We make orthopaedic supports and sell them through rehabilitation dealers. They ask for a passive hip assist exoskeleton for adults who still walk but tire when lifting the leg forward.

1. Build 2,000 a year at no more than €180 each, so that dealers can sell at about €690.
2. It must work all day without charging.
3. At its strongest setting it gives 4 N m of forward lift at each hip. The wearer can turn it down by hand to 2.5 N m or less.
4. It must not push the legs while the wearer sits.
5. One model fits waists of 85 to 100 cm and thighs of 48 to 58 cm, so that dealers stock no sizes.
6. Each hip moves freely from 20° back to 95° forward. In walking and standing it also moves 40° outward, and 15° inward as one leg crosses in front of the other.
7. Mass is at most 1.7 kg.
8. Overall width is at most 480 mm set for the narrowest wearer and 560 mm for the widest.
9. Duty is two hours' walking a day for three years, outdoors and indoors, with sweat and light rain.
10. It survives 50 N in any direction where it holds the thigh, also with a joint at its end of travel, and 150 N of pull in the waist straps.
11. The waist opens with one hand. It uses the 50 mm webbing and 50 mm buckles that we already stock.
12. A dealer can change worn textiles with hand tools.
13. Our tooling budget allows simple plastic moulds with at most one slide each.

---

**What the leg asks for**

With no charging, the wearer's own stride must supply the energy: the thigh winds something up as it swings back, and gets the work back as it comes forward. Two hours a day at 3,000 strides an hour, every day for three years, is 6.6 million cycles per hip. The lift must also vanish well before the thigh is level, or it pushes a seated leg.

The cheapest layout is an elastic strap from belt to thigh. With about 100 mm of lever in front of the hip, 4 N m needs 40 N of tension, and that drags the cuff up the thigh. I prefer a rigid strut from a hip pivot. Its cuff pin sits 344 mm from the axis, so 4.8 N m becomes only 14 N at the thigh.

**Storing 4 N m and still turning the knob**

A torsion spring round the hip would be compact: 3.5 mm wire carries 4.8 N m at about 1,140 MPa. But its anchor holds the preload, 1.96 N m where lift begins. On a 32 mm knob that is 122 N at the rim, too much for weak hands, and a worm drive would add cost. I use a compression spring standing above the hip, set by an M6 x 1 screw. At 158 N and a friction of 0.15, thread and collar together take about 0.2 N m.

The spring has 2.5 mm wire, 17 mm outside diameter and 8.7 active coils, which gives 15 N/mm. Ten coils would give 13 N/mm and 4.2 N m, and if friction takes 15% on the return, that leaves the leg only 3.6 N m. Fully wound, the spring is compressed 10.5 mm at rest and 20.1 mm at the back stop: 158 to 302 N. Corrected for curvature, the wire sees about 470 to 900 MPa, so the spring is wound from chrome-silicon valve-spring wire and shot-peened. That wire is some 2% softer in shear than plain spring wire, and 8.7 coils of it would give only 14.6 N/mm. The spring is therefore ordered by its rate, 15 N/mm, and its maker trims the coils to about 8.5.

A crank would load the leg through the whole travel. A cam doesn't. It lifts a roller in a sliding plunger only behind 10° forward; ahead of that the plunger rests on a shoulder and the cam runs clear. At 15° back the spring gives 256 N on an 18.7 mm lever, which is 4.8 N m; at 25° back it gives 302 N on 15.6 mm, 4.7 N m. With the nut backed off, the most is 152 N on 15.6 mm, 2.4 N m. The thread is left-handed, so clockwise adds help on both sides. Eight notches a turn hold the setting.

Cam and hub share an 8 mm shaft of 42CrMo4 with two flats at each end. The cam overhangs its bush, which therefore carries about 480 N from the spring: 6.7 MPa on 8 x 9 mm, comfortable for a plain polymer bush. A 50 N sideways push at the cuff, with the leg on its stop, briefly adds 17.2 N m / 17.8 mm, nearly 1 kN. The cam is case-hardened and the roller is hardened and ground, because they meet at every stride.

**Getting out of the leg's way**

The hub is 8 mm thick and swings in a 9 mm slot between hip plate and chassis. Two 5 mm steel pins cross the slot, 20.5 mm from the axis, and end the travel at 25° back and 110° forward. A 50 N push at the cuff puts 17 N m on the hub and 840 N on a pin, so overload bypasses cam and spring.

Below the hub, a fork on a 4 mm pin gives 45° outward and 20° inward. Its stops bear about 11 mm from that pin, and 50 N at 316 mm makes 1.4 kN there. Hub and fork are therefore milled from 7075 aluminium.

A straight strut down the outside would be simpler. But on a 58 cm thigh it pulls 92 mm off the thigh's centre, and 14 N there twists the cuff with 1.3 N m. So the strut comes forward under its socket, turns through 90° and ends in front of the thigh. It is moulded in a partly aromatic nylon with 50% glass, PA66+PA6I-GF50, which stays strong when damp, and is hollow and ribbed on the thigh side. The mould opens at 45°, midway between the strut's two facings, and one slide forms the socket. A 3 mm pin lets the cuff tilt 15° each way.

**Holding the reaction on one size of waist**

A soft belt alone can't hold the module. Over some 90 mm of belt height, 4 N m is a couple of 44 N, and the cloth would roll. A rigid frame must pass behind the back. A one-piece bent frame would be stiffest, but it needs several sizes. From 85 to 100 cm, a waist grows by about 48 mm in width (150/π). I split the frame into two moulded channels on a hollow aluminium bridge. Rows of holes at 12 mm take the gap between the hip pads from 316 to 388 mm. At the widest setting each half still has 31 mm on the bridge.

Nylon creeps under a screw head. The M4 screws at hip plate and strut therefore clamp on aluminium sleeves that stand on metal. The belt wings are unfilled PA6, thin at the root, because they must bend open when the belt goes on.

**Tools, money and order of work**

The cost aim decides several things: one adjustable size, a plain coil spring with a screw, and webbing and tape by the metre. Spring, cam, hub, fork, knob and cuff parts serve both sides. Only frame, hip plate, wing, housing, chassis and strut are handed. The chassis is die-cast A380, with its bores and plunger guide machined; milling 4,000 from solid would turn most of the metal into chips. The housing has a slide for its window, and no mould needs a second slide.

Each module is built aside. Screw, bush, nut and slack spring are laid into the chassis 7.5 mm low and pushed up until the bush is in its bore. Plunger, cam and shaft follow, then housing and knob, then the leg, the stop pins and the hip plate. For service the knob is backed off first; that leaves 0.5 mm of compression, about 7.5 N, so nothing jumps out when the housing comes off. There are no cables or hoses.

**Check against the brief**

- Volume and cost: the processes suit 2,000 a year; the €180 is not costed, and must be added up from quotes for pieces, tools and assembly before release.
- No charging: met.
- Lift: not shown. If friction takes 15% on the return, 4 N m needs 4.7 N m from the spring (4 / 0.85); it gives 4.8 N m, and the leg gets about 4.1 N m, but only 3.9 N m from a spring 5% under its rate. To be tested, friction first: if it takes 20%, even this spring gives only 3.8 N m, and a stiffer one must be worked out, with its stress. The low setting is met at 2.4 N m.
- Sitting: met; the cam is clear of the roller ahead of 10° forward, and a seated thigh is near 90°.
- Fit: the belt is drawn at 88 cm and must be pulled 3 cm tighter for the slimmest waist, which is to be tested. The waist straps reach 110 cm, and the cuff goes from 42 to 65 cm. Above roughly 93 cm the belt's padded ends no longer overlap behind the buckle; each must grow by about 4 cm to meet there at 100 cm. A strut that clears a 55 cm thigh by an estimated 4 mm would touch one of 58 cm, which is 5 mm larger in radius. Beside the thigh the strut therefore bows out 5 mm more, which keeps those 4 mm. To be tested.
- Travel: met forward and back; I estimate 23° back on the slimmest thigh, because the leg then lies differently in the cuff. Sideways, the joint gives 45° and 20°. With the legs side by side the cuffs touch at about 10° inward, so the 15° holds only with one leg ahead, as asked. Beyond 90° forward the strut meets wing and housing sooner.
- Mass: I aimed at 1.3 kg. The pieces add up to an estimated 1.6 kg, too close to 1.7 kg to call met; the strap slides and all other additions must fit in the 0.1 kg left. To be weighed.
- Width: met, 432 mm over the knobs at the narrowest setting and 504 mm at the widest.
- Duty and rain: spring life is to be tested, and so is the wear of cam, roller, plunger and bushes over the same 6.6 million cycles. The hip slot is open and the housing has no seal, so rain is to be tested too.
- Strength: to be tested. At 50 N sideways I estimate 90 MPa in the strut, at a rib corner under the socket. Damp PA6-GF30 bears about 110 MPa, and that margin of 1.2 is too thin, as a strut that snaps in mid-stride can trip the wearer. The strut's own nylon bears about 200 MPa when damp, a margin of 2.2, and adds some 13 g a side. The wing is the weak piece: at 150 N its strap bar sees about 31 MPa, and damp unfilled PA6 yields at about 45 MPa, a margin of less than 1.5. The bar must be widened from 6.5 to 7.5 mm, which brings it to about 23 MPa. The frame also gives: I estimate 3.6° of twist at 4 N m at the widest setting, which softens the lift; how much thicker than 1.8 mm its walls must be has to be worked out.
- Release and webbing: met with a 50 mm side-release buckle; the hook patch in the belt's overlap then peels open. The thigh cuffs have no quick release; their straps must be slackened.
- Textiles: missed for the waist straps, which are sewn round the wings, so a worn one needs a new wing with it. A 50 mm slide must close each strap round its wing instead of the seam, for a few grams. But between wing and buckle the strap runs straight for only some 30 mm, under its own folded tail, so room for the slide and for a safe length of strap behind it has to be worked out. Missed too for the hip pads, which are glued on; hook and loop tape must hold them instead. Met for cuffs and belt. A cuff comes off with one clip and pin. The belt needs the four back screws out, which also set the width, so the dealer must set it again.
- Moulds: met for the plastic pieces. The chassis also needs a die-casting die for each side, and the bridge an extrusion die; the tooling budget doesn't mention these, so they are to be agreed.

The model that follows still has the sewn straps, the 6.5 mm wing bars, the 1.8 mm frame walls, the short belt ends and the glued hip pads. They must be changed before release, and spring, strut and straps tested.

design.py (build123d, millimetres) builds the pieces and their assembly, and ends with product, the parts list, where each made piece names the folder of its shop programs. Its other words: bodies: what moves as one, the first standing still; joins: how the copies of a body hold; joints: a tree, each at 0 in the pose drawn; stops: copies that meet at the end of a range; couples: gears, screws, belts and cables; followers: pushed along until they touch; springs: their two ends; order: each copy with the way it comes from, and how far; show: about six seconds of the product at work; stands: false if it is held, hung or bolted down; yearly: how many are made in a year; spec: the ratings, loads, sizes and flows of such a product; tools: tool points with their payload; tolerances: datums, sizes and fits that matter, by piece. Part 1 of 3:

FILE: design.py
"""Passive hip assist exoskeleton: a spring module at each hip, on a padded belt, lifts the thigh by a twisted strut and a cuff."""
import math
from bisect import bisect
from functools import cache

from build123d import *


# ---- Layout. A side's pieces are drawn for the wearer's left, at +x: x outboard from the hip plate's face, y rearward, z up along the spring.
HIP_X, HIP_Z, WAIST_Z = 169, 365, 362  # the hip axis in the hip plate's outer face, and the belt's datum
LEAN, RAKE, BELT_SLOPE = 3, 18, 18  # modules lean out and back; the belt falls to the front
FLEXED, EXTENSION, FLEXION = 10, 25, 110  # a 55 cm thigh's angle as drawn, where the spring is just met, and its limits
ADDUCTION, ABDUCTION, CUFF_TILT = 20, 45, 15  # sideways the leg has a hip's whole travel
DRAFT, FINE_DRAFT, ROOT_R, LEAD_IN = 1.5, 0.6, 0.6, 0.4  # ROOT_R rounds the feet of walls, ribs and bosses; LEAD_IN is the chamfer of a bore

# ---- Hip plate
GAP = 9  # the slot in which the hub swings
PLATE = [(0, 0, 34.5), (26, 85, 6), (-4, 85, 6)]  # outline, as circles (y, z, r)
PLATE_INSIDE, PLATE_WALL, PLATE_RIB = 162, 2, 1.4  # its inner face is upright, at this x of the product
PLATE_BEVEL = (4, 1)  # its rim falls away from the slot, over this width and by this much, and lets the leg swing inward
BLOCK_Z, BACK_WALL_Y, BACK_WALL_Z = 50, 29.5, 8  # the slot's roof; its back wall
FRAME_SCREWS = [(-4, 61), (20.5, 61), (7.5, 78), (20.5, 78)]  # M4
SLEEVE_D, SLEEVE_BORE, SLEEVE_FLANGE, SLEEVE_T, SLEEVE_FIT = 7, 4.3, 10, 1, 0.03  # an M4 that passes nylon is drawn tight on a flanged sleeve, in a reamed hole
FRAME_SEAT_X, FRAME_BOSS_D, SPOT_FACE_D = -8.6, 10.6, 10.5  # where the sleeves' flanges lie in the frame
WING_SCREWS = [(-10, 28), (-6, 43), (13, 38)]  # M3
COVER_RIB = (31.5, 34)  # a rib runs out to here, under the hip cover's rear corner

# ---- Housing
HOUSING_X, STEP_X, STEP_RUN, HOUSING_TOP, HOUSING_WALL = 37, 21, 3.5, 92, 2
FLANGE = [(0, 0, 28), (15, 14, 16.5), (24.5, 85, 7), (-3, 85, 7)]
SPINE = [(0, 0, 25), (15, 14, 14.6), (23.2, 85.2, 6.4), (-2.6, 85.2, 6.4)]
EDGE_R, BROW, BROW_X = 3, 5.5, 31  # the outer edge is rounded; the top falls away by BROW outboard of BROW_X
WINDOW_X, WINDOW_Z, WINDOW_W, WINDOW_H, PANE_W, PANE_H, PANE_T = 28.5, 59, 4, 22, 5.5, 26, 1
TAB_Y, TAB_OUT = -17, 4  # a tab that reaches into the slot
HOUSING_SCREWS, PILLAR_X, PILLAR_D, KEY_HOLE = [(-17.5, -3), (-2, 80)], 27, 8.2, 3.2  # M3, reached from the wearer's side through hip plate and frame

# ---- Spring drive
SPRING_X, SPRING_Y = 26, 14
SPRING_WIRE, SPRING_D, SPRING_COILS, SPRING_FREE = 2.5, 17, 8.7, 56.5  # ordered by its rate, 15 N/mm, for which chrome-silicon wire takes about 8.5 coils; with the nut backed off it just touches its seats
PRELOAD_TURNS, PRELOAD_SET, PITCH = 10, 8, 1
CAM_T, CAM_BASE, CAM_NOSE, CAM_ARM, CAM_REST = 6, 7, 3.5, 18.4, 2  # fully wound: 3.9 N m with the thigh 10 deg back, and 4.8 N m from 15 deg
ROLLER_D, ROLLER_W, ROLLER_EDGE, AXLE_D, AXLE_L, AXLE_IN = 10, 6, 0.3, 4, 14, 6
SHOULDER_Z, PLUNGER_H, STROKE = 16, 8, 10.5  # the cam has lifted 9.6 at the hip's stop, so the stop pin takes all overload
GUIDE_W, CHANNEL_W, THROAT_W, RAIL_W, PLAY = 20.2, 18.2, 12.4, 24.2, 0.2
FLOOR_X, RAIL_X, LOW_RAIL_X, LOW_RAIL_Z = 17, 31, 23, 40
CHEEK_T, PLUNGER_WALL, PLUNGER_EDGE, PLUNGER_PLAY = 4.5, 2.5, 1, (0.5, 0.3)  # its play under the housing, and between the rails
CHEEK_DROP = 4  # its cheeks end this far under the axle, so that the cam meets only the roller
DOME_H = 1.2  # a low dome on the plunger clicks under the spring and centres it
WEB_RIB, WEB_RIB_X, CORED_W = 3.2, 16.6, 14.8  # ribs tie the pivot's boss to both rails and both stops, and pass under the plunger; the channel's floor is cored
BASE_T, THRUST_Z, STOCK = 1.8, 85, 0.4  # STOCK: left on the casting for milling
THRUST_L, KEYWAY, PACK_DROP = 8, 6.4, 7.5  # the screw is laid through the keyway this far low, and pushed up until its bush is in the bore
NUT_H, NUT_FLANGE, NUT_DEEP, NUT_BOSS, COLLAR_D, COLLAR_H, SCREW_D = 6.5, 2.5, 16, 11.6, 11, 1.5, 6  # the nut's boss centres the spring
KNOB_SQUARE, KNOB_HUB, KNOB_GRIP = 5, 10, 6  # the knob is moulded over a hexagon hub on the screw's square; 2 N m on a stop gives 100 MPa in the metal and 20 in the ABS
KNOB_FLOOR, KNOB_WELL, KNOB_BOSS = 2, 10, 15  # a screw in a well keeps it on
KNOB_D, KNOB_H, KNOB_FLUTES, FLUTE_DEPTH, KNOB_BORE, KNOB_WALL, KNOB_GAP = 32, 20, 8, 2.2, 23.5, 2.5, 0.3
DETENT_R, DETENT_D, DETENT_L, BALL_D, BALL_OUT = 12.2, 4, 9, 2.5, 0.8
SHAFT_D, PILOT_D, SHAFT_COLLAR, PILOT_L = 8, 6, 12, 6  # the journals run SHAFT_FIT under size, in bushes 8 x 10 and 6 x 8
HUB_FLATS, CAM_FLATS, CAM_EDGE = 6.38, 5.54, 0.3  # deep flats and a small chamfer leave the cam a broad shoulder
HUB_FIT, CAM_FIT = 0.06, 0.1  # the room over the flats; the cam's hole is hardened and not ground
FLAT_BAND, SLOT_BAND = 0.015, 0.01  # each flat of the shaft, and of the hub's hole, is held within this
BUSH_T, SLIP = 1, 0.02  # SLIP: how much the hole of a captive dowel is reamed over size

# ---- Hub and fork
HUB_T, HUB_W, FORK_W, KNUCKLE_W, KNUCKLE_Z, KNUCKLE_PIN = 8, 22, 30, 18.5, -30, 4
KNUCKLE_BORE, KNUCKLE_BUSH_L = 5.5, 10  # H7, for two bushes 4 x 5.5
STOP_D, STOP_L, STOP_AT, STOP_SEAT_R, STOP_DEEP = 5, 18, (10.7, -17.5), 2.7, 4.2  # a stop pin lies in a hollow of the hub's neck at each limit
TONGUE_ROOT, TONGUE_L = -8.7, 14  # the hub's tongue lies flat on the back of the fork's yoke at the inward limit
NOSE_ROOT, NOSE_X, NOSE_TOP, NOSE_R = 8.5, 12, 1.2, 1  # its nose, under the housing, lies flat on the yoke's bevel at the outward limit
YOKE_X, YOKE_Z, YOKE_T, YOKE_LAND, GUSSET_Z = 4.3, -8.6, 8, 0.6, -1.5  # the yoke joins the fork's cheeks, and runs on as its shank
NECK, NECK_R, SHANK_TIP_T, SHANK_TIP_W, SHANK_Z, SOCKET_WALL = 15, 3, 4.8, 28, -66, 3.5  # the shank tapers both ways
STRUT_SCREWS = [(-7.5, -57), (7.5, -57)]  # M4, on sleeves

# ---- Strut: sections (z, x, y, width, thickness, twist, fullness)
# It comes forward right under its socket, and bows out to pass round a 58 cm thigh
STRUT = [(-30, 11.5, 0, 38, 21, 0, 6), (-52, 10.5, 0, 38, 21.5, 0, 6), (-66, 9.5, -1.5, 37, 20.5, 3, 5.5), (-80, 9, -11.5, 40, 18.5, 10, 5),
         (-96, 8.5, -28, 42, 17, 21, 4.5), (-118, 0, -46, 42, 15.5, 34, 4), (-145, -12, -60, 40.5, 13.5, 50, 4), (-175, -26, -69.5, 38, 12.5, 66, 4),
         (-209, -43, -74, 36.5, 11.5, 78, 4), (-245, -57, -75, 34.5, 10.5, 86, 4), (-282, -66, -76, 33.5, 9.5, 90, 4.5),
         (-312, -69.5, -72.5, 33, 9, 90, 4.5), (-337, -70.5, -69, 33, 9, 90, 4.5), (-369, -70.5, -64.5, 33, 8, 90, 4.5)]
STRUT_TIP, STRUT_WALL, STRUT_RIB, STRUT_PULL = 7, 2.4, 1.6, 45
STRUT_WALLS = [(-60, STRUT_WALL, 2.2), (-130, STRUT_WALL, 2.2), (-190, 2.1, 1.7), (-260, 2, 1.5), (-380, 2, 1.5)]  # (z, its skin, its long ribs): they thin with the load
STRUT_SHOULDER, STRUT_NOTCH = [(12, -30), (24, -42.5)], -42.5  # (x, z), and the top of the wall between its cheeks: they clear the housing when the leg is out
STRUT_RIBS, RIB_SLANT = (-84, -100, -118, -138, -161, -187, -215, -245, -275, -305), 30  # a zigzag of ribs across keeps it from twisting
STRUT_SPINES = ((0.22, 8), (0.45, None), (0.68, 8))  # ribs along: their shares of its width, and the rib across at which they end
STRUT_LAND = 1  # its side walls end in a land this wide, toward the thigh
SCOOP_Z, SCOOP_W, SCOOP_DEPTH, SCOOP_OFFSET = (-68, -170), 15, 1.8, 7.5
CUFF_PIN_Z, CUFF_PIN_D, PIN_HEAD_D, PIN_HEAD_L = -337, 3, 5.5, 3.5

# ---- Cuff: x along its pin, y rearward
CARRIER_W, CARRIER_H, TRAY_W, WING_H, CARRIER_BACK, CARRIER_T, CARRIER_RIM = 60, 84, 44, 62, 19.1, 2, 2.5
LEDGE_W, LEDGE_H = 2, 0.6  # the step inside its rim
TIP_STOP_Y, TIP_STOP_Z = 12.8, -33  # the rib that the strut's tip meets
STITCH_X, STITCH_Z, STITCH_PITCH, STITCH_COUNT, STITCH_D = 25.5, 7.5, 4, 6, 1.5
WEB_W, WEB_T, WEB_GAP = 50, 1, 0.45  # 50 mm webbing
LAYERS = {"shell": (0, 0.5), "foam": (0.5, 5.5), "lining": (5.5, 6.5)}  # depth under the outer face
PAD_T, BINDING_W, BINDING_T, BINDING_CROWN = LAYERS["lining"][1], 9, 1, 2.5
CUFF_H, CUFF_GAP, CUFF_TAPERS = 81, 8, ((5, 30), (13, 62))  # (by, over) at its rear and its front end
CUFF_FLAT, CUFF_SPLAY, CUFF_RAMP, CUFF_SIDE = (-27, 30), 30, 50, 10  # straights of the ring round the thigh
CUFF_RADII = (26, 30, 64, 29)  # beside the carrier, at the ladder lock, behind, and between the legs
TAIL_TURN, TAIL_L, TAIL_HEM = 20, 28, 12  # the front strap's folded end
CUFF_SPARE = 65  # the thigh strap's tail runs round the back and this far on, and lets the cuff out from 42 to 65 cm
LADDER_L, LADDER_W, LADDER_H, LADDER_BAR, LADDER_BARS, LADDER_AT = 32, 59, 7, 4, (2.5, 17), 13  # 50 mm ladder lock

# ---- Waist: x across, y rearward and z up, tilted with the belt, from WAIST_Z
BELT_X, BELT_BACK, BELT_REAR_R, BELT_HIP_Y, BELT_HIP_R, BELT_TURN, BELT_FLAT, BELT_FRONT_R, BELT_LAP = 157.5, 155, 90, 2, 28, 50, 69, 90, 24
BELT_TOP = [(0, 106), (290, 106), (348, 103), (410, 91), (465, 73), (505, 55)]  # (distance from the middle of the back, z)
BELT_BOTTOM = [(0, 16), (280, 16), (326, 14), (350, 10.5), (400, 1), (442, -4), (465, -1), (505, 15)]
FRAME_X, FRAME_BACK, FRAME_R, FRAME_T, FRAME_WALL, FRAME_FOOT, BLADE_T = 168.7, 163, 90, 13, 1.8, 27, 3.6
# (distance from the seam, z): its top steps up beside the lumbar pad
FRAME_TOP = [(0, 134), (50, 134), (62, 131), (78, 129), (100, 122), (125, 108), (150, 97), (180, 88), (215, 83.5), (232, 81.5), (243, 77.5), (258, 66), (275, 53)]
FRAME_BOTTOM, FRAME_SEAM = [(120, 58), (166, 80)], 0.1  # its halves meet behind the lumbar pad
TRUSS, TRUSS_RIBS, FRAME_RIB, FRAME_RIB_H = (76, 215), 12, 1.7, 34  # a zigzag of ribs, between these distances from the seam, keeps it from twisting
DEEP_RIBS, DEEP_RIB, DEEP_RIB_RUN = 5, 2.2, 11.6  # the first ribs, where the channel is deepest, meet each other and run down to its open edge
BLADE = [(-15, 53), (27, 53), (27, 68), (40, 84), (40, 95), (-3, 95)]  # the frame's end, where it lies in the hip plate
BLADE_RIBS = (27.5, 37.8, 46.8, 57.4, 67.6)  # at these y, beside its sleeves
BRIDGE_L, BRIDGE_Z, BRIDGE_WALL, BRIDGE_PORT, BRIDGE_PLAY = 134, (85.5, 122.5), 1.2, 6.6, 0.15  # the halves slide on it
WIDTH_STEP, WIDTH_HOLES = 12, 4  # a row of holes in each half sets 316 to 388 mm between the hip pads
BACK_SCREWS, BOSS_D = [(x, z) for x in (-45, 45) for z in (90, 118)], 10.5  # M4
PANEL_TURN, PANEL_FOOT, PANEL_TOP = 22, 80, [(0, 128), (46, 128), (62, 119), (80, 111), (102, 107)]  # the cloth that hangs the belt on the frame's middle
GRIP_Y, GRIP_Z, GRIP_W, GRIP_SPARE = (6, 41), 41, 30, 30  # hook and loop tape fixes the belt to each wing; the loop side runs on, for the frame's wider settings
WING_T, WING_OFF, WING_PULL, WING_EDGE = 3, 1.5, 25, 0.8  # the wing is of unfilled nylon, and bends open at its thin root when the belt is put on
WING_FRAME_T, WING_RAMP, WING_HEAD_HOLE = 4.5, (12, 24), 9  # it thickens over this stretch to the frame round its window; a hole clears a frame screw's head
WING = [(-42, 16, 6), (58, 12, 6), (73, 92, 25), (81, 113, 6), (16, 113, 12), (-2, 76, 30), (-42, 58, 8)]  # corners (distance from the start of its bend, z, r)
WING_WINDOW = [(26, 19, 3), (47, 18, 3), (61.5, 94, 25), (67.5, 107.5, 4.5), (27, 107.5, 3)]
WING_VENT = [(19, 30, 2), (20, 94, 2), (-5, 56, 3)]
WING_BAR, WING_SLOT, STRAP_Z, ANCHOR_L = 6.5, 2.8, 61, 26
HIP_PAD_R, HIP_PAD_T, HIP_PAD_TOP = 28, 3, 8
HIP_COVER_R, HIP_COVER_T = 34, 1  # under the pad, on the hip plate's rim and ribs
BUCKLE_L, BUCKLE_W, BUCKLE_H, BUCKLE_BODY, BUCKLE_BAR, BUCKLE_BAR_D, BUCKLE_Z = 93, 62, 10, 22, 32, 5, 42  # 50 mm side-release buckle, adjustable at both ends
BUCKLE_EDGE = 1.5  # its front edges are rounded
STRAP_R, STRAP_TUCK = 55, 32  # the tails lie folded under, over this angle, and let the belt out from 88 to 110 cm
LOOP_W, LOOP_L, LOOP_AT, LOOP_DROOP = 20, 22, 94, 38
PATCH_W, PATCH_H, PATCH_AT, PATCH_SKEW = 38, 44, (-11, 6), 12  # hook tape on the belt's inner end; it grips the end that lies over it

# ---- Lumbar pad: x across, y up, z toward the wearer
LUMBAR = [(-52.5, 0, 18), (52.5, 0, 18), (60, 122, 28), (42, 154, 22), (-42, 154, 22), (-60, 122, 28)]
BACKING_T, LUMBAR_T, LUMBAR_CROWN, RIM_W, RIM_T = 1.6, 19, 460, 9, 3.8
GRID_T, GRID_BAR, GRID_PITCH, GRID_TOP = 3, 2.3, 13.2, 159
GRID_ROWS = (12, 12, 12, 12, 12, 12, 11.5, 10.5, 9.5, 9, 8.5, 8, 7.5, 7.5, 7.5, 7.5)
REAR_T, REAR_RIM, POST_D, TOOTH_PITCH = 1.6, 4, 3, 12
VENT_W, VENTS = 7.6, ((3, 21, 58), (2, 64, 94), (2, 99, 129))  # slots in the backing plate between the posts: (columns to each side, from, to)
PEGS = [(k * column, row) for k in (1, -1) for column, row in ((2, 2), (3, 8), (2, 14))]  # on the backing plate; the rear grid snaps over them
PEG_W, PEG_T, PEG_BARB, PEG_HEAD = 3, 2.4, 0.7, 2.5

# ---- Standard fasteners
CSK = {3: (6.72, 1.86, 2)}  # ISO 10642: head, its height, key
BUTTON = {3: (5.7, 1.65, 2), 4: (7.6, 2.2, 2.5)}  # ISO 7380
CLEARANCE = {3: 3.4, 4: 4.5}
INSERT = {3: (4, 4), 4: (5.6, 8.1)}  # heat-set: its hole, and its length
E_CLIP = {2.3: (6, 0.6)}  # DIN 6799, by groove
WASHER = (3.2, 9, 1)  # DIN 7349 M3

# ---- Sizes that follow
sin, cos, tan = (lambda a, f=f: f(math.radians(a)) for f in (math.sin, math.cos, math.tan))
SIDE = {s: Pos(s * HIP_X, 0, HIP_Z) * Rot(0, s * LEAN, 0) * Rot(-RAKE, 0, 0) for s in (1, -1)}
WAIST = Pos(0, 0, WAIST_Z) * Rot(BELT_SLOPE, 0, 0)
SIDE_IN_WAIST, WAIST_IN_SIDE = WAIST.inverse() * SIDE[1], SIDE[1].inverse() * WAIST
HIP_RANGE = (-EXTENSION - FLEXED, FLEXION - FLEXED)
HUB_X, FACE_X = GAP / 2, GAP + BASE_T
SHANK_X = HUB_X + YOKE_X
FLANK = CAM_REST - math.degrees(math.asin((CAM_BASE - CAM_NOSE) / CAM_ARM))
ROLLER_Z = SPRING_Y * tan(FLANK) + (ROLLER_D / 2 + CAM_BASE) / cos(FLANK)
SEAT_Z, COLLAR_Z = SHOULDER_Z + PLUNGER_H, THRUST_Z - BUSH_T - COLLAR_H
NUT_Z = COLLAR_Z - NUT_FLANGE - PRELOAD_SET * PITCH  # the spring's upper seat
SCREW_TIP = COLLAR_Z - NUT_H - PRELOAD_TURNS * PITCH
KNOB_Z = HOUSING_TOP + KNOB_GAP
SCREW_TOP = KNOB_Z + KNOB_GRIP
STOP_PINS = [(y * cos(a) + STOP_AT[1] * sin(a), STOP_AT[1] * cos(a) - y * sin(a)) for y, a in zip((STOP_AT[0], -STOP_AT[0]), HIP_RANGE)]
LUMBAR_Y = BELT_BACK - PAD_T - BINDING_T - BACKING_T  # the backing plate lies on the belt's binding
BOTTOM, TOP = (Align.CENTER, Align.CENTER, Align.MIN), (Align.CENTER, Align.CENTER, Align.MAX)


# ---- Drawing helpers
def corners(points):
    """The circles (x, y, r) that round the corners (x, y, r) of an anticlockwise polygon; r is negative at a hollow corner."""
    circles = []
    for before, (x, y, r), after in zip(points[-1:] + points[:-1], points, points[1:] + points[:1]):
        a, b = (Vector(p[0] - x, p[1] - y).normalized() for p in (before, after))
        centre = Vector(x, y) + (a + b).normalized() * (r / sin(a.get_angle(b) / 2))
        circles.append((centre.X, centre.Y, r if a.cross(b).Z < 0 else -r))
    return circles


def tangent(a, b):
    """The outward direction, in degrees, of the line that runs from circle a to circle b."""
    dx, dy = b[0] - a[0], b[1] - a[1]
    return math.degrees(math.atan2(dy, dx) - math.acos((a[2] - b[2]) / math.hypot(dx, dy)))


def contour(circles, grow=0.0):
    """The face inside a band laid anticlockwise round the circles, grown all round."""
    ways = [tangent(a, b) for a, b in zip(circles, circles[1:] + circles[:1])]
    rim = lambda c, a: (c[0] + (c[2] + grow) * cos(a), c[1] + (c[2] + grow) * sin(a))
    edges = []
    for c, following, come, go in zip(circles, circles[1:] + circles[:1], ways[-1:] + ways[:-1], ways):
        turn = (go - come) % 360 - (360 if c[2] < 0 else 0)
        edges += [Edge.make_three_point_arc(rim(c, come), rim(c, come + turn / 2), rim(c, go)), Edge.make_line(rim(c, go), rim(following, go))]
    return Face(Wire(edges))


def oblong(x0, x1, y0, y1, r):
    return corners([(x0, y0, r), (x1, y0, r), (x1, y1, r), (x0, y1, r)])


def drafted(circles, start, end, draft=0.0, grow=0.0, on=Plane.YZ):
    """The contour, drawn from one level of a plane to another, narrowing by the draft."""
    levels = ((start, grow), (end, grow - abs(end - start) * tan(draft)))
    return Solid.make_loft([on.offset(level) * contour(circles, g).outer_wire() for level, g in levels], True)


def post(at, d, start, end, draft=0.0, on=Plane.YZ):
    """A boss or a hole of diameter d at its start."""
    foot, length = Plane(on.from_local_coords((*at, start)), z_dir=on.z_dir * math.copysign(1, end - start)), abs(end - start)
    return Solid.make_cone(d / 2, d / 2 - length * tan(draft), length, foot) if draft else Solid.make_cylinder(d / 2, length, foot)


def lead_in(at, d, level, way, on=Plane.YZ):
    """The chamfer at the mouth of a bore that runs from a level, one way (1 or -1) along the plane's normal."""
    return post(at, d + 2 * LEAD_IN, level, level + way * (LEAD_IN + 0.1), 45, on)


def edges_at(piece, level, on=Plane.YZ):
    return [e for e in piece.edges() if all(abs(on.to_local_coords(e @ t).Z - level) < 1e-4 for t in (0, 0.4, 1))]


def two_flats(d, across, r):
    """A hole for a shaft with two flats, which face along x."""
    return oblong(-across / 2, across / 2, -(d + 0.04) / 2, (d + 0.04) / 2, r)


def rib(a, b, thick, start, end, draft=FINE_DRAFT, on=Plane.YZ):
    return drafted([(*a, thick / 2), (*b, thick / 2)], start, end, draft, on=on)


def slab(points, start, end, on=Plane.YZ):
    return Solid.extrude(on.offset(start) * Face(Wire.make_polygon(points)), on.z_dir * (end - start))


def block(x0, x1, y0, y1, z0, z1):
    return Solid.make_box(x1 - x0, y1 - y0, z1 - z0, Plane((x0, y0, z0)))


def countersunk(at, size, head, end):
    """The room for an ISO 10642 screw along x, with the top of its head at x = head."""
    top, hole = CSK[size][0] / 2, CLEARANCE[size] / 2
    side = [(head - 2.5, 0), (head - 2.5, top + 2.5), (head + top - hole, hole), (end, hole), (end, 0)]
    return Pos(0, *at) * Solid.revolve(Face(Wire.make_polygon(side)), 360, Axis.X)


def curve(rows, at):
    """The values at `at` on smooth curves through the rows (at, value, ...), which never overshoot them."""
    rows = sorted(rows)
    rates = [[(v - u) / (b[0] - a[0]) for u, v in zip(a, b)] for a, b in zip(rows, rows[1:])]
    slopes = [rates[0], *([2 * p * q / (p + q) if p * q > 0 else 0 for p, q in zip(a, b)] for a, b in zip(rates, rates[1:])), rates[-1]]
    k = min(max(bisect([r[0] for r in rows], at) - 1, 0), len(rows) - 2)
    h = rows[k + 1][0] - rows[k][0]
    t = (at - rows[k][0]) / h
    return [(1 + 2 * t) * (1 - t) ** 2 * a + t * (1 - t) ** 2 * h * p + t * t * (3 - 2 * t) * b + t * t * (t - 1) * h * q
            for a, b, p, q in zip(rows[k], rows[k + 1], slopes[k], slopes[k + 1])][1:]


def steps(start, end, count):
    return [start + (end - start) * k / count for k in range(count + 1)]


def spread(start, end, count):
    """Steps that close up toward both ends, so that a loft through them stays fair."""
    return [start + (end - start) * (1 - cos(a)) / 2 for a in steps(0, 180, count)]


class Course:
    """A way in plan from (x, y) along a heading: a number runs straight, (angle, radius) bends to the left."""

    def __init__(self, x, y, heading, moves):
        self.legs, self.length = [], 0
        for move in moves:
            length, bend = (math.radians(abs(move[0])) * move[1], math.copysign(1 / move[1], move[0])) if isinstance(move, tuple) else (move, 0)
            self.legs.append((self.length, length, bend, x, y, heading))
            self.length += length
            x, y, heading = self.at(self.length)

    def at(self, s, left=0.0):
        start, _, bend, x, y, heading = self.legs[max(bisect([leg[0] for leg in self.legs], s) - 1, 0)]
        now = heading + math.degrees(bend * (s - start))
        dx, dy = ((sin(now) - sin(heading)) / bend, (cos(heading) - cos(now)) / bend) if bend else ((s - start) * cos(now), (s - start) * sin(now))
        return x + dx - left * sin(now), y + dy + left * cos(now), now

    def place(self, s, left=0.0, z=0.0):
        """x along the way, z up."""
        x, y, heading = self.at(s, left)
        return Pos(x, y, z) * Rot(0, 0, heading)

    def plane(self, s):
        """Square to the way: x to its left, y up."""
        x, y, heading = self.at(s)
        return Plane((x, y, 0), x_dir=(-sin(heading), cos(heading), 0), z_dir=(cos(heading), sin(heading), 0))

    def swept(self, section, start=0.0, end=None, step=7):
        """A solid through the outlines section(s), leg by leg."""
        end, solids = self.length if end is None else end, []
        for first, length, bend, *_ in self.legs:
            a, b = max(first, start), min(first + length, end)
            if b - a > 1e-6:
                places = steps(a, b, max(3, round((b - a) / step)))
                outlines = [section(s) for s in places]
                if any((o.center() - outlines[0].center()).length + abs(o.length - outlines[0].length) > 1e-4 for o in outlines):
                    solids.append(Solid.make_loft([self.plane(s) * o for s, o in zip(places, outlines)]))
                elif bend:
                    solids.append(Solid.revolve(self.plane(a) * Face(outlines[0]), math.degrees(abs(bend) * (b - a)), Axis((*self.at(a, 1 / bend)[:2], 0), (0, 0, bend))))
                else:
                    solids.append(Solid.extrude(self.plane(a) * Face(outlines[0]), self.plane(a).z_dir * (b - a)))
        return solids


class Band:
    """Cloth that stands on edge along a course, from depth[0] to depth[1] to its left, between the heights edges(s)."""

    def __init__(self, course, edges, depth=(-WEB_T / 2, WEB_T / 2), holes=()):
        self.course, self.edges, self.depth, self.holes = course, edges, depth, holes

    def section(self, s):
        (a, b), (low, high) = self.depth, self.edges(s)
        return Wire.make_polygon([(a, low), (b, low), (b, high), (a, high)])

    def part(self):
        with BuildPart() as cloth:
            add(self.course.swept(self.section, step=4))
            for s, z, d in self.holes:
                add(self.course.place(s, 0, z) * post((0, 0), d, PAD_T, -2 * PAD_T, on=Plane.XZ), mode=Mode.SUBTRACT)
        return cloth.part


def webbing(course, width=WEB_W):
    return Band(course, lambda s: (-width / 2, width / 2))


def round_bar(bar, way=1, slope=25):
    """The moves that take webbing round a bar of that thickness and lay it back on itself."""
    r, back = (bar + WEB_T) / 2, 2 * WEB_T
    fall = r * (1 + cos(slope)) - back * (1 - cos(slope)) - WEB_T - WEB_GAP
    return [(way * (180 + slope), r), fall / sin(slope), (-way * slope, back)]


def binding(course, edges):
    """Tape folded over both edges and both ends of a pad."""
    a, b, t = -BINDING_T, PAD_T + BINDING_T, BINDING_T

    def crown(z, way):
        return Edge.make_three_point_arc((a, z - way * t / 2), (PAD_T / 2, z + way * BINDING_CROWN), (b, z - way * t / 2))

    def fold(z, way):
        hem = z - way * BINDING_W
        path = [(b, z - way * t / 2), (b, hem), (PAD_T, hem), (PAD_T, z), (0, z), (0, hem), (a, hem), (a, z - way * t / 2)]
        return Wire([crown(z, way), *(Edge.make_line(p, q) for p, q in zip(path, path[1:]))])

    with BuildPart() as tape:
        add(course.swept(lambda s: fold(edges(s)[0], -1)) + course.swept(lambda s: fold(edges(s)[1], 1)))
        for s, way in ((0, -1), (course.length, 1)):
            low, high = edges(s)
            end = Face(Wire([crown(low, -1), crown(high, 1), *(Edge.make_line((x, low + t / 2), (x, high - t / 2)) for x in (a, b))]))
            extrude(course.plane(s) * end, 2 * t, dir=course.plane(s).z_dir * way)
    return tape.part


def other_hand(part):
    return mirror(part, about=Plane.YZ)


# ---- Hip plate
def plate_inside(at, face=PLATE_INSIDE):
    """The x at (y, z) of the hip plate's inner face, or of another upright one."""
    return (face - HIP_X - (at[1] * cos(RAKE) - at[0] * sin(RAKE)) * sin(LEAN)) / cos(LEAN)


def in_waist(y, z):
    """A point of the hip plate's inner face, as (y, z) of the waist."""
    return tuple((SIDE_IN_WAIST * Pos(plate_inside((y, z)), y, z)).position)[1:]


def inboard_of(x, lean=0.0):
    """All that lies inboard of a plane through x at the frame's foot, in the waist's coordinates."""
    return slab([(x + (z - FRAME_FOOT) * tan(lean), z) for z in (-100, 200)] + [(100, 200), (100, -100)], -200, 100, Plane.XZ)


SWING_ROOM = corners([(-60, -60, 3), (60, -60, 3), (60, BACK_WALL_Z, 3), (BACK_WALL_Y, BACK_WALL_Z, 1), (BACK_WALL_Y, BLOCK_Z, 3), (-60, BLOCK_Z, 3)])
PLATE_DEEP = -14
# Reamed, for bush 6 x 8 and the stop pins: (place, size, mouth, end)
PLATE_BORES = [((0, 0), PILOT_D + 2, 0.3 - BUSH_T, PLATE_DEEP), *((p, STOP_D + 0.05, 0, -STOP_DEEP) for p in STOP_PINS)]


def plate_room(wall):
    room = drafted(PLATE, PLATE_DEEP - 1, GAP - wall, 1, 0.25 - wall)
    return room - drafted(oblong(-70, 70, -70, BLOCK_Z, 3), -wall, GAP, -1, wall)


def plate_rebate():
    """Takes the frame's end."""
    return drafted(corners([(y, z, 1.5) for y, z in BLADE]), PLATE_DEEP, GAP, 1, 1.2) & WAIST_IN_SIDE * inboard_of(FRAME_X + FRAME_T / 2, -FINE_DRAFT)


def plate_bevel():
    """Round the rim of the slot's face, as far as the leg swings."""
    wide, deep = PLATE_BEVEL
    kept = drafted(PLATE, -1.25 * deep, 0, math.degrees(math.atan2(wide, deep)), wide / 4)
    return drafted(SWING_ROOM, -1.2 * deep, 0, -DRAFT, -1) - kept


@cache
def plate_moulding():
    inside, floor = PLATE_DEEP, -PLATE_WALL / 2
    with BuildPart() as plate:
        add(drafted(PLATE, inside, GAP, 1, 0.25))
        fillet(plate.faces().sort_by(Axis.X)[-1].edges(), 0.6)
        add(drafted(SWING_ROOM, 0, GAP + 1, -1), mode=Mode.SUBTRACT)
        add([plate_bevel(), plate_room(PLATE_WALL)], mode=Mode.SUBTRACT)
        fillet(edges_at(plate, GAP - PLATE_WALL) + edges_at(plate, -PLATE_WALL), ROOT_R)
        # Bosses and ribs
        bosses = [((0, 0), 14.5), (HOUSING_SCREWS[0], 7), *((p, 9.5) for p in STOP_PINS), *((p, 7.5) for p in WING_SCREWS)]
        add([post(p, d, floor, inside, FINE_DRAFT) for p, d in bosses])
        add([post(p, FRAME_BOSS_D, GAP + floor, inside, FINE_DRAFT) for p in FRAME_SCREWS] + [post(HOUSING_SCREWS[1], 11.4, GAP + floor, inside, FINE_DRAFT)])
        rim = PLATE[0][2] + floor - 0.3
        spokes = [((0, 0), (rim * cos(a), rim * sin(a))) for a in (12, 190, 245, 305)] + [((0, 0), p) for p in (STOP_PINS[1], WING_SCREWS[2], COVER_RIB)]
        spokes += [((0, 0), tuple(Vector(STOP_PINS[0]).normalized() * rim)[:2]), (STOP_PINS[1], WING_SCREWS[0])]
        add([rib(a, b, PLATE_RIB + 0.2, floor, inside) for a, b in (*spokes, WING_SCREWS[:2], WING_SCREWS[1:])])
        add(WAIST_IN_SIDE * inboard_of(PLATE_INSIDE), mode=Mode.SUBTRACT)
        add(plate_rebate(), mode=Mode.SUBTRACT)
        add([post((0, 0), 12.4, 0.3 - BUSH_T, 1), *(post(p, d - 0.5, 1, end + 0.3, 0.5) for p, d, _, end in PLATE_BORES)], mode=Mode.SUBTRACT)
        add([post(p, d + 0.4, inside, GAP + 1, 0.5) for p, d in zip(HOUSING_SCREWS, (KEY_HOLE, CSK[3][0] + 0.5))], mode=Mode.SUBTRACT)  # the key passes; the upper screw backs in
        add([post(p, 4, inside, -PLATE_WALL) for p in WING_SCREWS], mode=Mode.SUBTRACT)  # M3 inserts
        add([post(p, SLEEVE_D - 0.2, inside, GAP + 1, 0.5) for p in FRAME_SCREWS], mode=Mode.SUBTRACT)
        mouths = [(p, plate_inside(p, FRAME_X + FRAME_T / 2)) for p in FRAME_SCREWS]
        add([post(p, SLEEVE_D + 3, x - 1.5, x + 0.4, 45) for p, x in mouths], mode=Mode.SUBTRACT)  # lead-ins for the sleeves
    return plate.part


@cache
def make_hip_plate_left():
    with BuildPart() as plate:
        add(plate_moulding())
        for p, d, mouth, end in PLATE_BORES:
            add([post(p, d, end, 1), lead_in(p, d, mouth, -1)], mode=Mode.SUBTRACT)
        add([post(p, SLEEVE_D, PLATE_DEEP, GAP) for p in FRAME_SCREWS], mode=Mode.SUBTRACT)
    return plate.part


def make_hip_plate_right():
    return other_hand(make_hip_plate_left())


FRAME_SLEEVE_L = GAP - FRAME_SEAT_X


def sleeve_profile(length):
    """From its foot, which stands on metal, to the top of its flange; the flange's underside is at z = 0."""
    r, flange = (SLEEVE_D - SLEEVE_FIT) / 2, SLEEVE_FLANGE / 2
    return [(r - 0.15, -length), (r, LEAD_IN - length), (r, 0), (flange, 0), (flange, SLEEVE_T)]


def sleeve(length):
    return turned([(SLEEVE_BORE / 2, -length), *sleeve_profile(length), (SLEEVE_BORE / 2, SLEEVE_T)])


def make_frame_sleeve():
    """Passes frame and hip plate, and stands on the chassis."""
    return sleeve(FRAME_SLEEVE_L)


def make_strut_sleeve():
    """Passes the socket's wall, and stands on the fork's shank."""
    return sleeve(SOCKET_WALL)


PAD_HOLE = (*(a - b for a, b in zip(in_waist(*HOUSING_SCREWS[0]), in_waist(0, 0))), KEY_HOLE + 0.8)  # the key passes


def hip_disc(r, thick):
    with BuildPart() as disc:
        with BuildSketch():
            Circle(r)
            split(bisect_by=Plane.XZ.offset(-HIP_PAD_TOP))
            with Locations(PAD_HOLE[:2]):
                Circle(PAD_HOLE[2] / 2, mode=Mode.SUBTRACT)
        extrude(amount=thick / 2, both=True)
    return disc.part


def make_hip_cover():
    return hip_disc(HIP_COVER_R, HIP_COVER_T)


def make_hip_pad():
    return hip_disc(HIP_PAD_R, HIP_PAD_T)


# ---- Housing
def housing_body(wall=0.0, start=GAP):
    """The housing's outside, or with a wall the room in it: flange, blended step, spine and rounded edge."""
    def level(x, share, inset=0.0, brow=0.0):
        circles = [[a + (b - a) * share for a, b in zip(p, q)] for p, q in zip(FLANGE, SPINE)]
        circles = [(y, z - brow * (k > 1), r) for k, (y, z, r) in enumerate(circles)]
        return Plane.YZ.offset(x) * contour(circles, -wall - inset - (x - GAP) * tan(DRAFT) * 0.6).outer_wire()

    step, r, out = STEP_X - wall / 2, EDGE_R - wall / 2, HOUSING_X - wall
    brow_x = BROW_X - wall / 2
    fall = lambda x: BROW * ((x - brow_x) / (out - brow_x)) ** 1.5
    edge = [(out - r + r * sin(a), r - r * cos(a)) for a in steps(0, 90, 6)]
    groups = [[level(start, 0), level(step, 0)],
              [level(step + STEP_RUN * t, t * t * (3 - 2 * t)) for t in steps(0, 1, 6)],
              [level(step + STEP_RUN, 1), level(brow_x, 1)],
              [level(x, 1, 0, fall(x)) for x in steps(brow_x, out - r, 3)],
              [level(x, 1, inset, fall(x)) for x, inset in edge]]
    first, *rest = (Solid.make_loft(g, len(g) == 2) for g in groups)
    return first.fuse(*rest)


def pane_plane():
    """The inside of the housing's front wall, at the middle of the window; z points into the housing."""
    way, (y, z, r) = tangent(SPINE[3], SPINE[0]), SPINE[0]
    r -= HOUSING_WALL + (WINDOW_X - GAP) * tan(DRAFT) * 0.6
    inward = -Vector(tan(DRAFT) * 0.6, cos(way), sin(way))
    return Plane((WINDOW_X, y + (r - (WINDOW_Z - z) * sin(way)) / cos(way), WINDOW_Z), x_dir=(1, -tan(DRAFT) * 0.6 * cos(way), -tan(DRAFT) * 0.6 * sin(way)), z_dir=inward)


def housing_window(start=0, end=-60):
    return drafted(oblong(WINDOW_X - WINDOW_W / 2, WINDOW_X + WINDOW_W / 2, WINDOW_Z - WINDOW_H / 2, WINDOW_Z + WINDOW_H / 2, 1), -start, -end, -0.5, on=Plane.XZ)


def housing_slot(start=HOUSING_TOP - 4, end=HOUSING_TOP + 1):
    """Open to the rim, for the preload screw's bush and the detent."""
    return drafted([(GAP - 6, SPRING_Y, 4.45), (SPRING_X, SPRING_Y, 4.05)], start, end, on=Plane.XY)


@cache
def make_housing_left():
    inner = HOUSING_X - HOUSING_WALL
    with BuildPart() as housing:
        add(housing_body())
        add(housing_body(HOUSING_WALL, GAP - 1), mode=Mode.SUBTRACT)
        add([post(p, 7, PILLAR_X, inner + 0.6, -FINE_DRAFT) for p in HOUSING_SCREWS])  # their feet stay sharp, or the outer face would sink
        add([post(p, 4, PILLAR_X, PILLAR_X + INSERT[3][1] + 0.5) for p in HOUSING_SCREWS], mode=Mode.SUBTRACT)  # M3 inserts
        add([post(p, 3.9, PILLAR_X, inner - 0.2, 1) for p in HOUSING_SCREWS], mode=Mode.SUBTRACT)
        add([housing_window(-2), housing_slot()], mode=Mode.SUBTRACT)
        add(drafted(oblong(TAB_Y - 0.6, TAB_Y + 0.7, BLOCK_Z - 2.2, BLOCK_Z - 0.2, 0.3), GAP + 0.5, GAP - TAB_OUT, 1))  # locates it under the hip plate's block
    return housing.part


def make_housing_right():
    return other_hand(make_housing_left())


def make_window_pane():
    with BuildPart() as pane:
        with BuildSketch():
            RectangleRounded(PANE_W, PANE_H, 1)
        extrude(amount=PANE_T)
    return pane.part


HUB_SQUARE = KNOB_SQUARE + 0.05


def make_knob_hub():
    with BuildPart() as hub:
        with BuildSketch():
            RegularPolygon(KNOB_HUB / 2, 6, major_radius=False)
            Rectangle(HUB_SQUARE, HUB_SQUARE, mode=Mode.SUBTRACT)
        extrude(amount=KNOB_GRIP)
        add(lead_in((0, 0), HUB_SQUARE, 0, 1, Plane.XY), mode=Mode.SUBTRACT)
    return hub.part


def make_knob():
    r, pitch = KNOB_D / 2, 360 / KNOB_FLUTES
    flute = [(r - 0.7, -12.5, 0.7), (r - FLUTE_DEPTH + 0.7, -6, -0.7), (r - FLUTE_DEPTH + 0.7, 6, -0.7), (r - 0.7, 12.5, 0.7)]
    outline = [(radius * cos(a + (k + 0.5) * pitch), radius * sin(a + (k + 0.5) * pitch), edge) for k in range(KNOB_FLUTES) for radius, a, edge in flute]
    roof = KNOB_H - KNOB_WALL
    with BuildPart() as knob:
        add(drafted(outline, 0, KNOB_H, 1, 0.3, Plane.XY))
        with BuildSketch(Plane.XZ):  # the top's edge is broken
            Polygon((r - 1.2, KNOB_H), (r + 1, KNOB_H - 1.3), (r + 1, KNOB_H + 1), (r - 1.2, KNOB_H + 1), align=None)
        revolve(mode=Mode.SUBTRACT)
        add(post((0, 0), KNOB_BORE, 0, roof, 1, Plane.XY), mode=Mode.SUBTRACT)  # cored out
        add(post((0, 0), KNOB_BOSS, 0, roof + 1, -FINE_DRAFT, Plane.XY))
        add([rib((0, 0), (12.2 * cos(a), 12.2 * sin(a)), 1.6, roof + 1, 3, on=Plane.XY) for a in (0, 90, 180, 270)])
        fillet(edges_at(knob, roof, Plane.XY), ROOT_R)
        with BuildSketch():  # the hub's room
            RegularPolygon(KNOB_HUB / 2, 6, major_radius=False)
        extrude(amount=KNOB_GRIP, mode=Mode.SUBTRACT)
        add([post((0, 0), KNOB_WELL, KNOB_GRIP + KNOB_FLOOR, KNOB_H + 1, -FINE_DRAFT, Plane.XY), post((0, 0), CLEARANCE[3], 0, KNOB_H, on=Plane.XY)], mode=Mode.SUBTRACT)
        deep = BALL_OUT - KNOB_GAP + BALL_D / 2 * (1 / sin(60) - 1)
        notch = slab([(0, deep), (-2 * deep * tan(60), -deep), (2 * deep * tan(60), -deep)], KNOB_BORE / 2 - 1.5, DETENT_R + 1.8)
        add([Rot(0, 0, k * pitch) * notch for k in range(KNOB_FLUTES)], mode=Mode.SUBTRACT)  # detents
    return knob.part


# ---- Chassis
def channel_outline():
    """The milled way of plunger, spring and nut; its steps end the plunger's travel."""
    r, edge, ledge = 1.55, 0.02, SEAT_Z + STROKE - PLAY / 2
    half = [(THROAT_W / 2, SHOULDER_Z - 9, r), (THROAT_W / 2, SHOULDER_Z, edge), (GUIDE_W / 2, SHOULDER_Z, r), (GUIDE_W / 2, ledge - 1, r),
            (CHANNEL_W / 2, ledge, edge), (CHANNEL_W / 2, THRUST_Z, r)]
    return corners([(SPRING_Y + y, z, r) for y, z, r in half] + [(SPRING_Y - y, z, r) for y, z, r in half[::-1]])


BUSH_SEAT_X, BUSH_SEAT_D, PIVOT_FOOT_X, PIVOT_BOSS_X = GAP + 0.6 + BUSH_T, 16, FACE_X + 1.5, 20
STOP_END, STOP_BOSS_X = STOP_L - STOP_DEEP + 0.4, 17.5  # the stop pins are captive between blind holes in chassis and hip plate

@cache
def chassis_casting():
    y0, y1, foot = SPRING_Y - RAIL_W / 2, SPRING_Y + RAIL_W / 2, FACE_X - 1
    with BuildPart() as casting:
        add(drafted(FLANGE, GAP, FACE_X, 2, -HOUSING_WALL - PLAY))
        add(drafted(oblong(y0, y1, SHOULDER_Z - 3.5, HOUSING_TOP - HOUSING_WALL - 1.2, 3), foot, RAIL_X, 1, 0.2))
        add(drafted(oblong(y0 - 3, SPRING_Y, LOW_RAIL_Z, COLLAR_Z - 7, 1), LOW_RAIL_X, RAIL_X + 1, -1), mode=Mode.SUBTRACT)  # the spring shows over the front rail
        add(drafted(oblong(SPRING_Y, y1 + 3, LOW_RAIL_Z, SCREW_TIP, 1), LOW_RAIL_X, RAIL_X + 1, -1), mode=Mode.SUBTRACT)
        add(drafted(channel_outline(), FLOOR_X + STOCK, RAIL_X + 1, -2.3, -2 * STOCK), mode=Mode.SUBTRACT)
        add(drafted(oblong(SPRING_Y - 4.9, SPRING_Y + 4.9, SHOULDER_Z - 8, THRUST_Z - 1.4, 1), FACE_X, FLOOR_X + 1, -3.5), mode=Mode.SUBTRACT)
        add(drafted(oblong(SPRING_Y - CORED_W / 2, SPRING_Y + CORED_W / 2, SEAT_Z - 3, FRAME_SCREWS[2][1] - 1, 1.5), FACE_X, FLOOR_X + 1, -2), mode=Mode.SUBTRACT)
        add([post((0, 0), 20, foot, PIVOT_FOOT_X, 2), post((0, 0), 15.5, foot, PIVOT_BOSS_X, DRAFT)])
        fillet(min(edges_at(casting, PIVOT_FOOT_X), key=lambda e: e.length), ROOT_R)
        rear_stop, front_stop = STOP_PINS
        front_rail, rear_rail = (y0 + 2.6, SHOULDER_Z - 1), (y1 - 3, SHOULDER_Z - 1)
        add(rib((0, 0), front_rail, WEB_RIB + 0.6, foot, PIVOT_BOSS_X - 0.4, 2))
        add([rib(a, b, WEB_RIB, foot, WEB_RIB_X, 2) for a, b in (((0, 0), rear_rail), ((0, 0), front_stop))])
        add([rib(a, b, WEB_RIB - 0.8, foot, WEB_RIB_X - 1.5, 2) for a, b in (((0, 0), rear_stop), (front_stop, (y0 + 1.5, SEAT_Z + 3)))])
        add([post(p, 9.1, foot, STOP_BOSS_X, DRAFT) for p in STOP_PINS] + [post(p, 8, foot, FLOOR_X - 0.3, DRAFT) for p in FRAME_SCREWS])
        add([post(p, PILLAR_D, foot, PILLAR_X, 2.4) for p in HOUSING_SCREWS])
        add(rib(HOUSING_SCREWS[1], (y0 - 1, HOUSING_SCREWS[1][1]), 6.6, foot, PILLAR_X - 0.5, 2.4))
        add(drafted(oblong(SPRING_Y - 3.9, SPRING_Y + 3.9, THRUST_Z + 2, HOUSING_TOP, 0.8), GAP, SPRING_X - 4.2, 1, 0.1))  # carries the detent
        add(drafted([(SPRING_X, SPRING_Y, KEYWAY / 2), (RAIL_X + 6, SPRING_Y, KEYWAY / 2 + 0.2)], THRUST_Z - 2, HOUSING_TOP + 1, on=Plane.XY), mode=Mode.SUBTRACT)
        add(post((0, 0), SHAFT_D + 0.4, GAP - 1, PIVOT_BOSS_X + 1, -3), mode=Mode.SUBTRACT)
        rim = contour(FLANGE, -HOUSING_WALL - PLAY - BASE_T * tan(2)).outer_wire()
        fillet([e for e in edges_at(casting, FACE_X) if (Plane.YZ.offset(FACE_X) * rim).distance_to(e @ 0.5) > 0.01], ROOT_R)
    return casting.part


@cache
def make_chassis_left():
    with BuildPart() as chassis:
        add(chassis_casting())
        add(drafted(channel_outline(), FLOOR_X, RAIL_X + 1), mode=Mode.SUBTRACT)
        add([post((0, 0), SHAFT_D + 2, GAP, PIVOT_BOSS_X), post((0, 0), BUSH_SEAT_D, GAP, BUSH_SEAT_X)], mode=Mode.SUBTRACT)  # bush 8 x 10, H7
        add(post((SPRING_X, SPRING_Y), SCREW_D + 2 * BUSH_T, THRUST_Z - 2, HOUSING_TOP + 1, on=Plane.XY), mode=Mode.SUBTRACT)  # bush 6 x 8, H7; it can't pass the keyway
        add([post(p, STOP_D + SLIP, GAP, STOP_END) for p in STOP_PINS] + [post(p, 4, GAP, FLOOR_X) for p in FRAME_SCREWS], mode=Mode.SUBTRACT)
        add([lead_in((0, 0), SHAFT_D + 2, BUSH_SEAT_X, 1), *(lead_in(p, STOP_D, GAP, 1) for p in STOP_PINS)], mode=Mode.SUBTRACT)
        add([countersunk(p, 3, GAP + 0.1, PILLAR_X + 1) for p in HOUSING_SCREWS], mode=Mode.SUBTRACT)
        add(post((SPRING_X - DETENT_R, SPRING_Y), DETENT_D, THRUST_Z - 1.5, HOUSING_TOP + 1, on=Plane.XY), mode=Mode.SUBTRACT)
    return chassis.part


def make_chassis_right():
    return other_hand(make_chassis_left())


# ---- Spring drive
CAM_HOLE = two_flats(SHAFT_D, CAM_FLATS + CAM_FIT, 1.3)
HUB_BORE, HUB_SLOT = SHAFT_D + 0.02, HUB_FLATS + HUB_FIT  # broached to the shaft's own section, so that its round sides bear over their width


def turned(profile):
    """A piece of revolution about z, from its outline (r, z)."""
    with BuildPart() as piece:
        with BuildSketch(Plane.XZ):
            Polygon(*profile, align=None)
        revolve()
    return piece.part


HUB_FACE, CAM_FACE, SHAFT_END, SHAFT_FIT = HUB_X + HUB_T / 2, SPRING_X - CAM_T / 2, SPRING_X + CAM_T / 2 - PLAY, 0.03
END_TAP, END_DRILL = 8, 11


def shaft_profile():
    pilot, r, collar, step, c = (PILOT_D - SHAFT_FIT) / 2, (SHAFT_D - SHAFT_FIT) / 2, SHAFT_COLLAR / 2, HUB_FACE - HUB_T, 0.4
    return [(pilot - c, step - PILOT_L), (pilot, step - PILOT_L + c), (pilot, step + PLAY), (r - c, step + PLAY), (r, step + PLAY + c), (r, HUB_FACE),
            (collar, HUB_FACE), (collar, HUB_FACE + 1), (r, HUB_FACE + 1), (r, SHAFT_END - c), (r - c, SHAFT_END)]


def make_pivot_shaft():
    outline = shaft_profile()
    with BuildPart() as shaft:
        add(turned([(0, outline[0][1]), *outline, (0, SHAFT_END)]))
        for z0, z1, flats in ((0, HUB_FACE, HUB_FLATS), (CAM_FACE, SHAFT_END, CAM_FLATS)):
            with Locations(*[(0, k * (flats / 2 + 1), z0) for k in (1, -1)]):
                Box(SHAFT_D, 2, z1 - z0, align=BOTTOM, mode=Mode.SUBTRACT)
        with Locations((0, 0, SHAFT_END)):
            Cylinder(1.5, END_TAP, align=TOP, mode=Mode.SUBTRACT)  # M3
            Cylinder(1.25, END_DRILL, align=TOP, mode=Mode.SUBTRACT)
    return shaft.part


CAM = [(0, 0, CAM_BASE), (CAM_ARM * cos(CAM_REST), CAM_ARM * sin(CAM_REST), CAM_NOSE)]


def make_cam():
    with BuildPart() as cam:
        with BuildSketch():
            add(contour(CAM))
            add(contour(CAM_HOLE), mode=Mode.SUBTRACT)
        extrude(amount=CAM_T / 2, both=True)
        chamfer([e for face in cam.faces().filter_by(Plane.XY) for e in face.inner_wires()[0].edges()], CAM_EDGE)
    return cam.part


ROLLER_BORE = AXLE_D + 0.05


def make_roller():
    with BuildPart() as roller:
        Cylinder(ROLLER_D / 2, ROLLER_W)
        chamfer(roller.edges().filter_by(GeomType.CIRCLE), ROLLER_EDGE)
        Hole(ROLLER_BORE / 2)
    return roller.part


def plunger_moulding():
    """About the roller's axle; drawn from its middle plane to the front and to the rear."""
    x, y, slot = SPRING_X - FLOOR_X - PLUNGER_PLAY[0] / 2, (GUIDE_W - PLUNGER_PLAY[1]) / 2, CAM_T / 2 + PLAY
    low, high, cheek, neck, wall = SHOULDER_Z - ROLLER_Z, SEAT_Z - ROLLER_Z, slot + CHEEK_T, THROAT_W / 2 - PLAY, PLUNGER_WALL
    half = [(slot, low, 0.5), (slot, -6, 0.5), (cheek, -6, 0.5), (cheek, low, 0.3), (x, low, 0.6), (x, high - PLUNGER_EDGE, 0.5), (x - 1.5 * PLUNGER_EDGE, high, 0.5)]
    section = corners(half + [(-a, b, r) for a, b, r in half[::-1]])  # its top edges lead in under the spring
    edge = PLUNGER_EDGE
    half = [(neck, 0), (neck, low), (y - edge, low), (y, low + edge), (y, high - edge / 2), (y - edge / 2, high)]
    with BuildPart() as plunger:
        add([drafted(section, 0, k * (y + 1), FINE_DRAFT, on=Plane.XZ) for k in (1, -1)])
        add(slab(half + [(-a, b) for a, b in half[::-1]], -10, 10).fuse(drafted(oblong(-neck, neck, -CHEEK_DROP, 2, 1.5), -10, 10)), mode=Mode.INTERSECT)
        with BuildSketch(Plane.XZ):
            with BuildLine():
                ThreePointArc((NUT_BOSS / 2, high), (0, high + DOME_H), (-NUT_BOSS / 2, high))
                Polyline((-NUT_BOSS / 2, high), (-NUT_BOSS / 2, high - 1), (NUT_BOSS / 2, high - 1), (NUT_BOSS / 2, high))
            make_face()
            split(bisect_by=Plane.YZ)
        revolve()
        pocket = oblong(wall - x, x - wall, low + wall, high - wall, 1)
        add([drafted(pocket, k * (y + 1), k * wall / 2, 1, on=Plane.XZ) for k in (1, -1)], mode=Mode.SUBTRACT)
        fillet([e for k in (1, -1) for e in edges_at(plunger, k * wall / 2, Plane.XZ)], ROOT_R)
    return plunger.part


def make_plunger():
    with BuildPart() as plunger:
        add(plunger_moulding())
        add(post((0, 0), AXLE_D - 0.05, -AXLE_IN, 10), mode=Mode.SUBTRACT)  # the axle is pressed in, and captive between this blind end and the housing
    return plunger.part


def make_spring():
    with BuildPart() as spring:
        Cylinder(SPRING_D / 2, NUT_Z - SEAT_Z, align=BOTTOM)
        Cylinder(SPRING_D / 2 - SPRING_WIRE, NUT_Z - SEAT_Z, align=BOTTOM, mode=Mode.SUBTRACT)
    return spring.part


THREAD_TO = COLLAR_Z - 2


def screw_profile():
    """M6 x 1, left-handed, so that turning clockwise adds help."""
    r, root, journal, top = SCREW_D / 2, 2.3, (SCREW_D - SHAFT_FIT) / 2, COLLAR_Z + COLLAR_H
    return [(root, SCREW_TIP), (r, SCREW_TIP + 0.7), (r, THREAD_TO), (root, THREAD_TO), (root, COLLAR_Z), (COLLAR_D / 2, COLLAR_Z), (COLLAR_D / 2, top),
            (journal, top), (journal, SCREW_TOP - LEAD_IN), (journal - LEAD_IN, SCREW_TOP)]


FLATS_Z = KNOB_Z - PLAY


def make_preload_screw():
    with BuildPart() as screw:
        add(turned([(0, SCREW_TIP), *screw_profile(), (0, SCREW_TOP)]))
        with Locations((0, 0, FLATS_Z)), PolarLocations(KNOB_SQUARE / 2 + 1, 4):
            Box(2, SCREW_D, SCREW_TOP - FLATS_Z, align=BOTTOM, mode=Mode.SUBTRACT)
        for z, inward in ((SCREW_TIP, BOTTOM), (SCREW_TOP, TOP)):  # M3, for the washer that stops the nut, and for the knob
            with Locations((0, 0, z)):
                Cylinder(1.5, END_TAP, align=inward, mode=Mode.SUBTRACT)
                Cylinder(1.25, END_DRILL, align=inward, mode=Mode.SUBTRACT)
    return screw.part


NUT_W, NUT_R = CHANNEL_W - PLAY, 1.5


def make_preload_nut():
    with BuildPart() as nut:
        with BuildSketch():
            RectangleRounded(NUT_DEEP, NUT_W, NUT_R)
        extrude(amount=NUT_FLANGE)
        Cylinder(NUT_BOSS / 2, NUT_H - NUT_FLANGE, align=TOP)
        chamfer(nut.faces().sort_by(Axis.Z)[0].edges(), LEAD_IN)
        Hole(SCREW_D / 2)
    return nut.part


# ---- Hub and fork
def hub_outline():
    """In (y, z) about the hip axis: a round head, a hollow for each stop pin, the knuckle, and its tongue."""
    w, k, r, tip = HUB_W / 2, KNUCKLE_W / 2, STOP_SEAT_R, KNUCKLE_Z - TONGUE_L
    push = Vector(-STOP_AT[1], STOP_AT[0]).normalized()  # the pin bears square to its radius
    y, z, _ = Vector(STOP_AT) + push * (r - STOP_D / 2)
    edge = 0.4
    lip = (k - edge, z - math.sqrt((r + edge + 0.01) ** 2 - (y - k + edge) ** 2), edge)
    half = [(k - 1, tip + 1, 1), lip, (y, z, -r)]
    return half + [(0, 0, w)] + [(-y, z, r) for y, z, r in half[::-1]]


def bevel_level(x, z):
    """How high a point of the fork stands above the pin when the leg is right out."""
    return x * sin(ABDUCTION) + z * cos(ABDUCTION)


NOSE_LOW = bevel_level(YOKE_X + YOKE_LAND, YOKE_Z)
TONGUE_FACE = [((YOKE_X + z * sin(ADDUCTION)) / cos(ADDUCTION), z) for z in (-TONGUE_L, TONGUE_ROOT)]


def hub_side():
    """In (x, z) about the knuckle's pin: the tongue, the hollow in which the yoke swings, and the nose."""
    t, top = HUB_T / 2, HUB_W - KNUCKLE_Z
    with BuildSketch() as side:
        Polygon((-t, top), (-t, -TONGUE_L), *TONGUE_FACE, (NOSE_ROOT, NOSE_LOW), (NOSE_X, NOSE_LOW), (NOSE_X, NOSE_TOP), (t, NOSE_TOP), (t, top), align=None)
        fillet(side.vertices().sort_by_distance((t, NOSE_TOP, 0))[0], NOSE_R)
    return side.sketch


def make_hub():
    with BuildPart() as hub:
        add(drafted(hub_outline(), -HUB_T / 2, NOSE_X))
        extrude(Pos(0, 0, KNUCKLE_Z) * (Plane.XZ * hub_side()), HUB_W, both=True, mode=Mode.INTERSECT)
        with BuildSketch(Plane.YZ):
            Circle(HUB_BORE / 2)
            Rectangle(HUB_SLOT, HUB_BORE + 1, mode=Mode.INTERSECT)
        extrude(amount=HUB_T, both=True, mode=Mode.SUBTRACT)
        chamfer([e for e in edges_at(hub, HUB_T / 2) if (e @ 0.5).length < HUB_BORE], LEAD_IN)
        add(post((0, KNUCKLE_Z), KNUCKLE_BORE, -HUB_W, HUB_W, on=Plane.XZ), mode=Mode.SUBTRACT)
        add([lead_in((0, KNUCKLE_Z), KNUCKLE_BORE, k * KNUCKLE_W / 2, -k, Plane.XZ) for k in (1, -1)], mode=Mode.SUBTRACT)
    return hub.part


FORK_GAP, FORK_X = KNUCKLE_W + 2 * BUSH_T + PLAY, YOKE_X + YOKE_T


def shank_back(z):
    """The x of the shank's tapered face, at z about the abduction pin."""
    return FORK_X - (YOKE_T - SHANK_TIP_T) * (z + NECK) / (SHANK_Z - KNUCKLE_Z + NECK)


def fork_outline():
    """In (y, z) about the abduction pin: two cheeks, and a shank that tapers as the strut's socket does."""
    w, k = FORK_W / 2, FORK_GAP / 2
    half = [(SHANK_TIP_W / 2, SHANK_Z - KNUCKLE_Z, 2), (w, -NECK, 20), (w, HUB_T / 2, 0.3), (k, HUB_T / 2, 0.3), (k, YOKE_Z, 2.55)]
    return corners(half + [(-y, z, r) for y, z, r in half[::-1]])
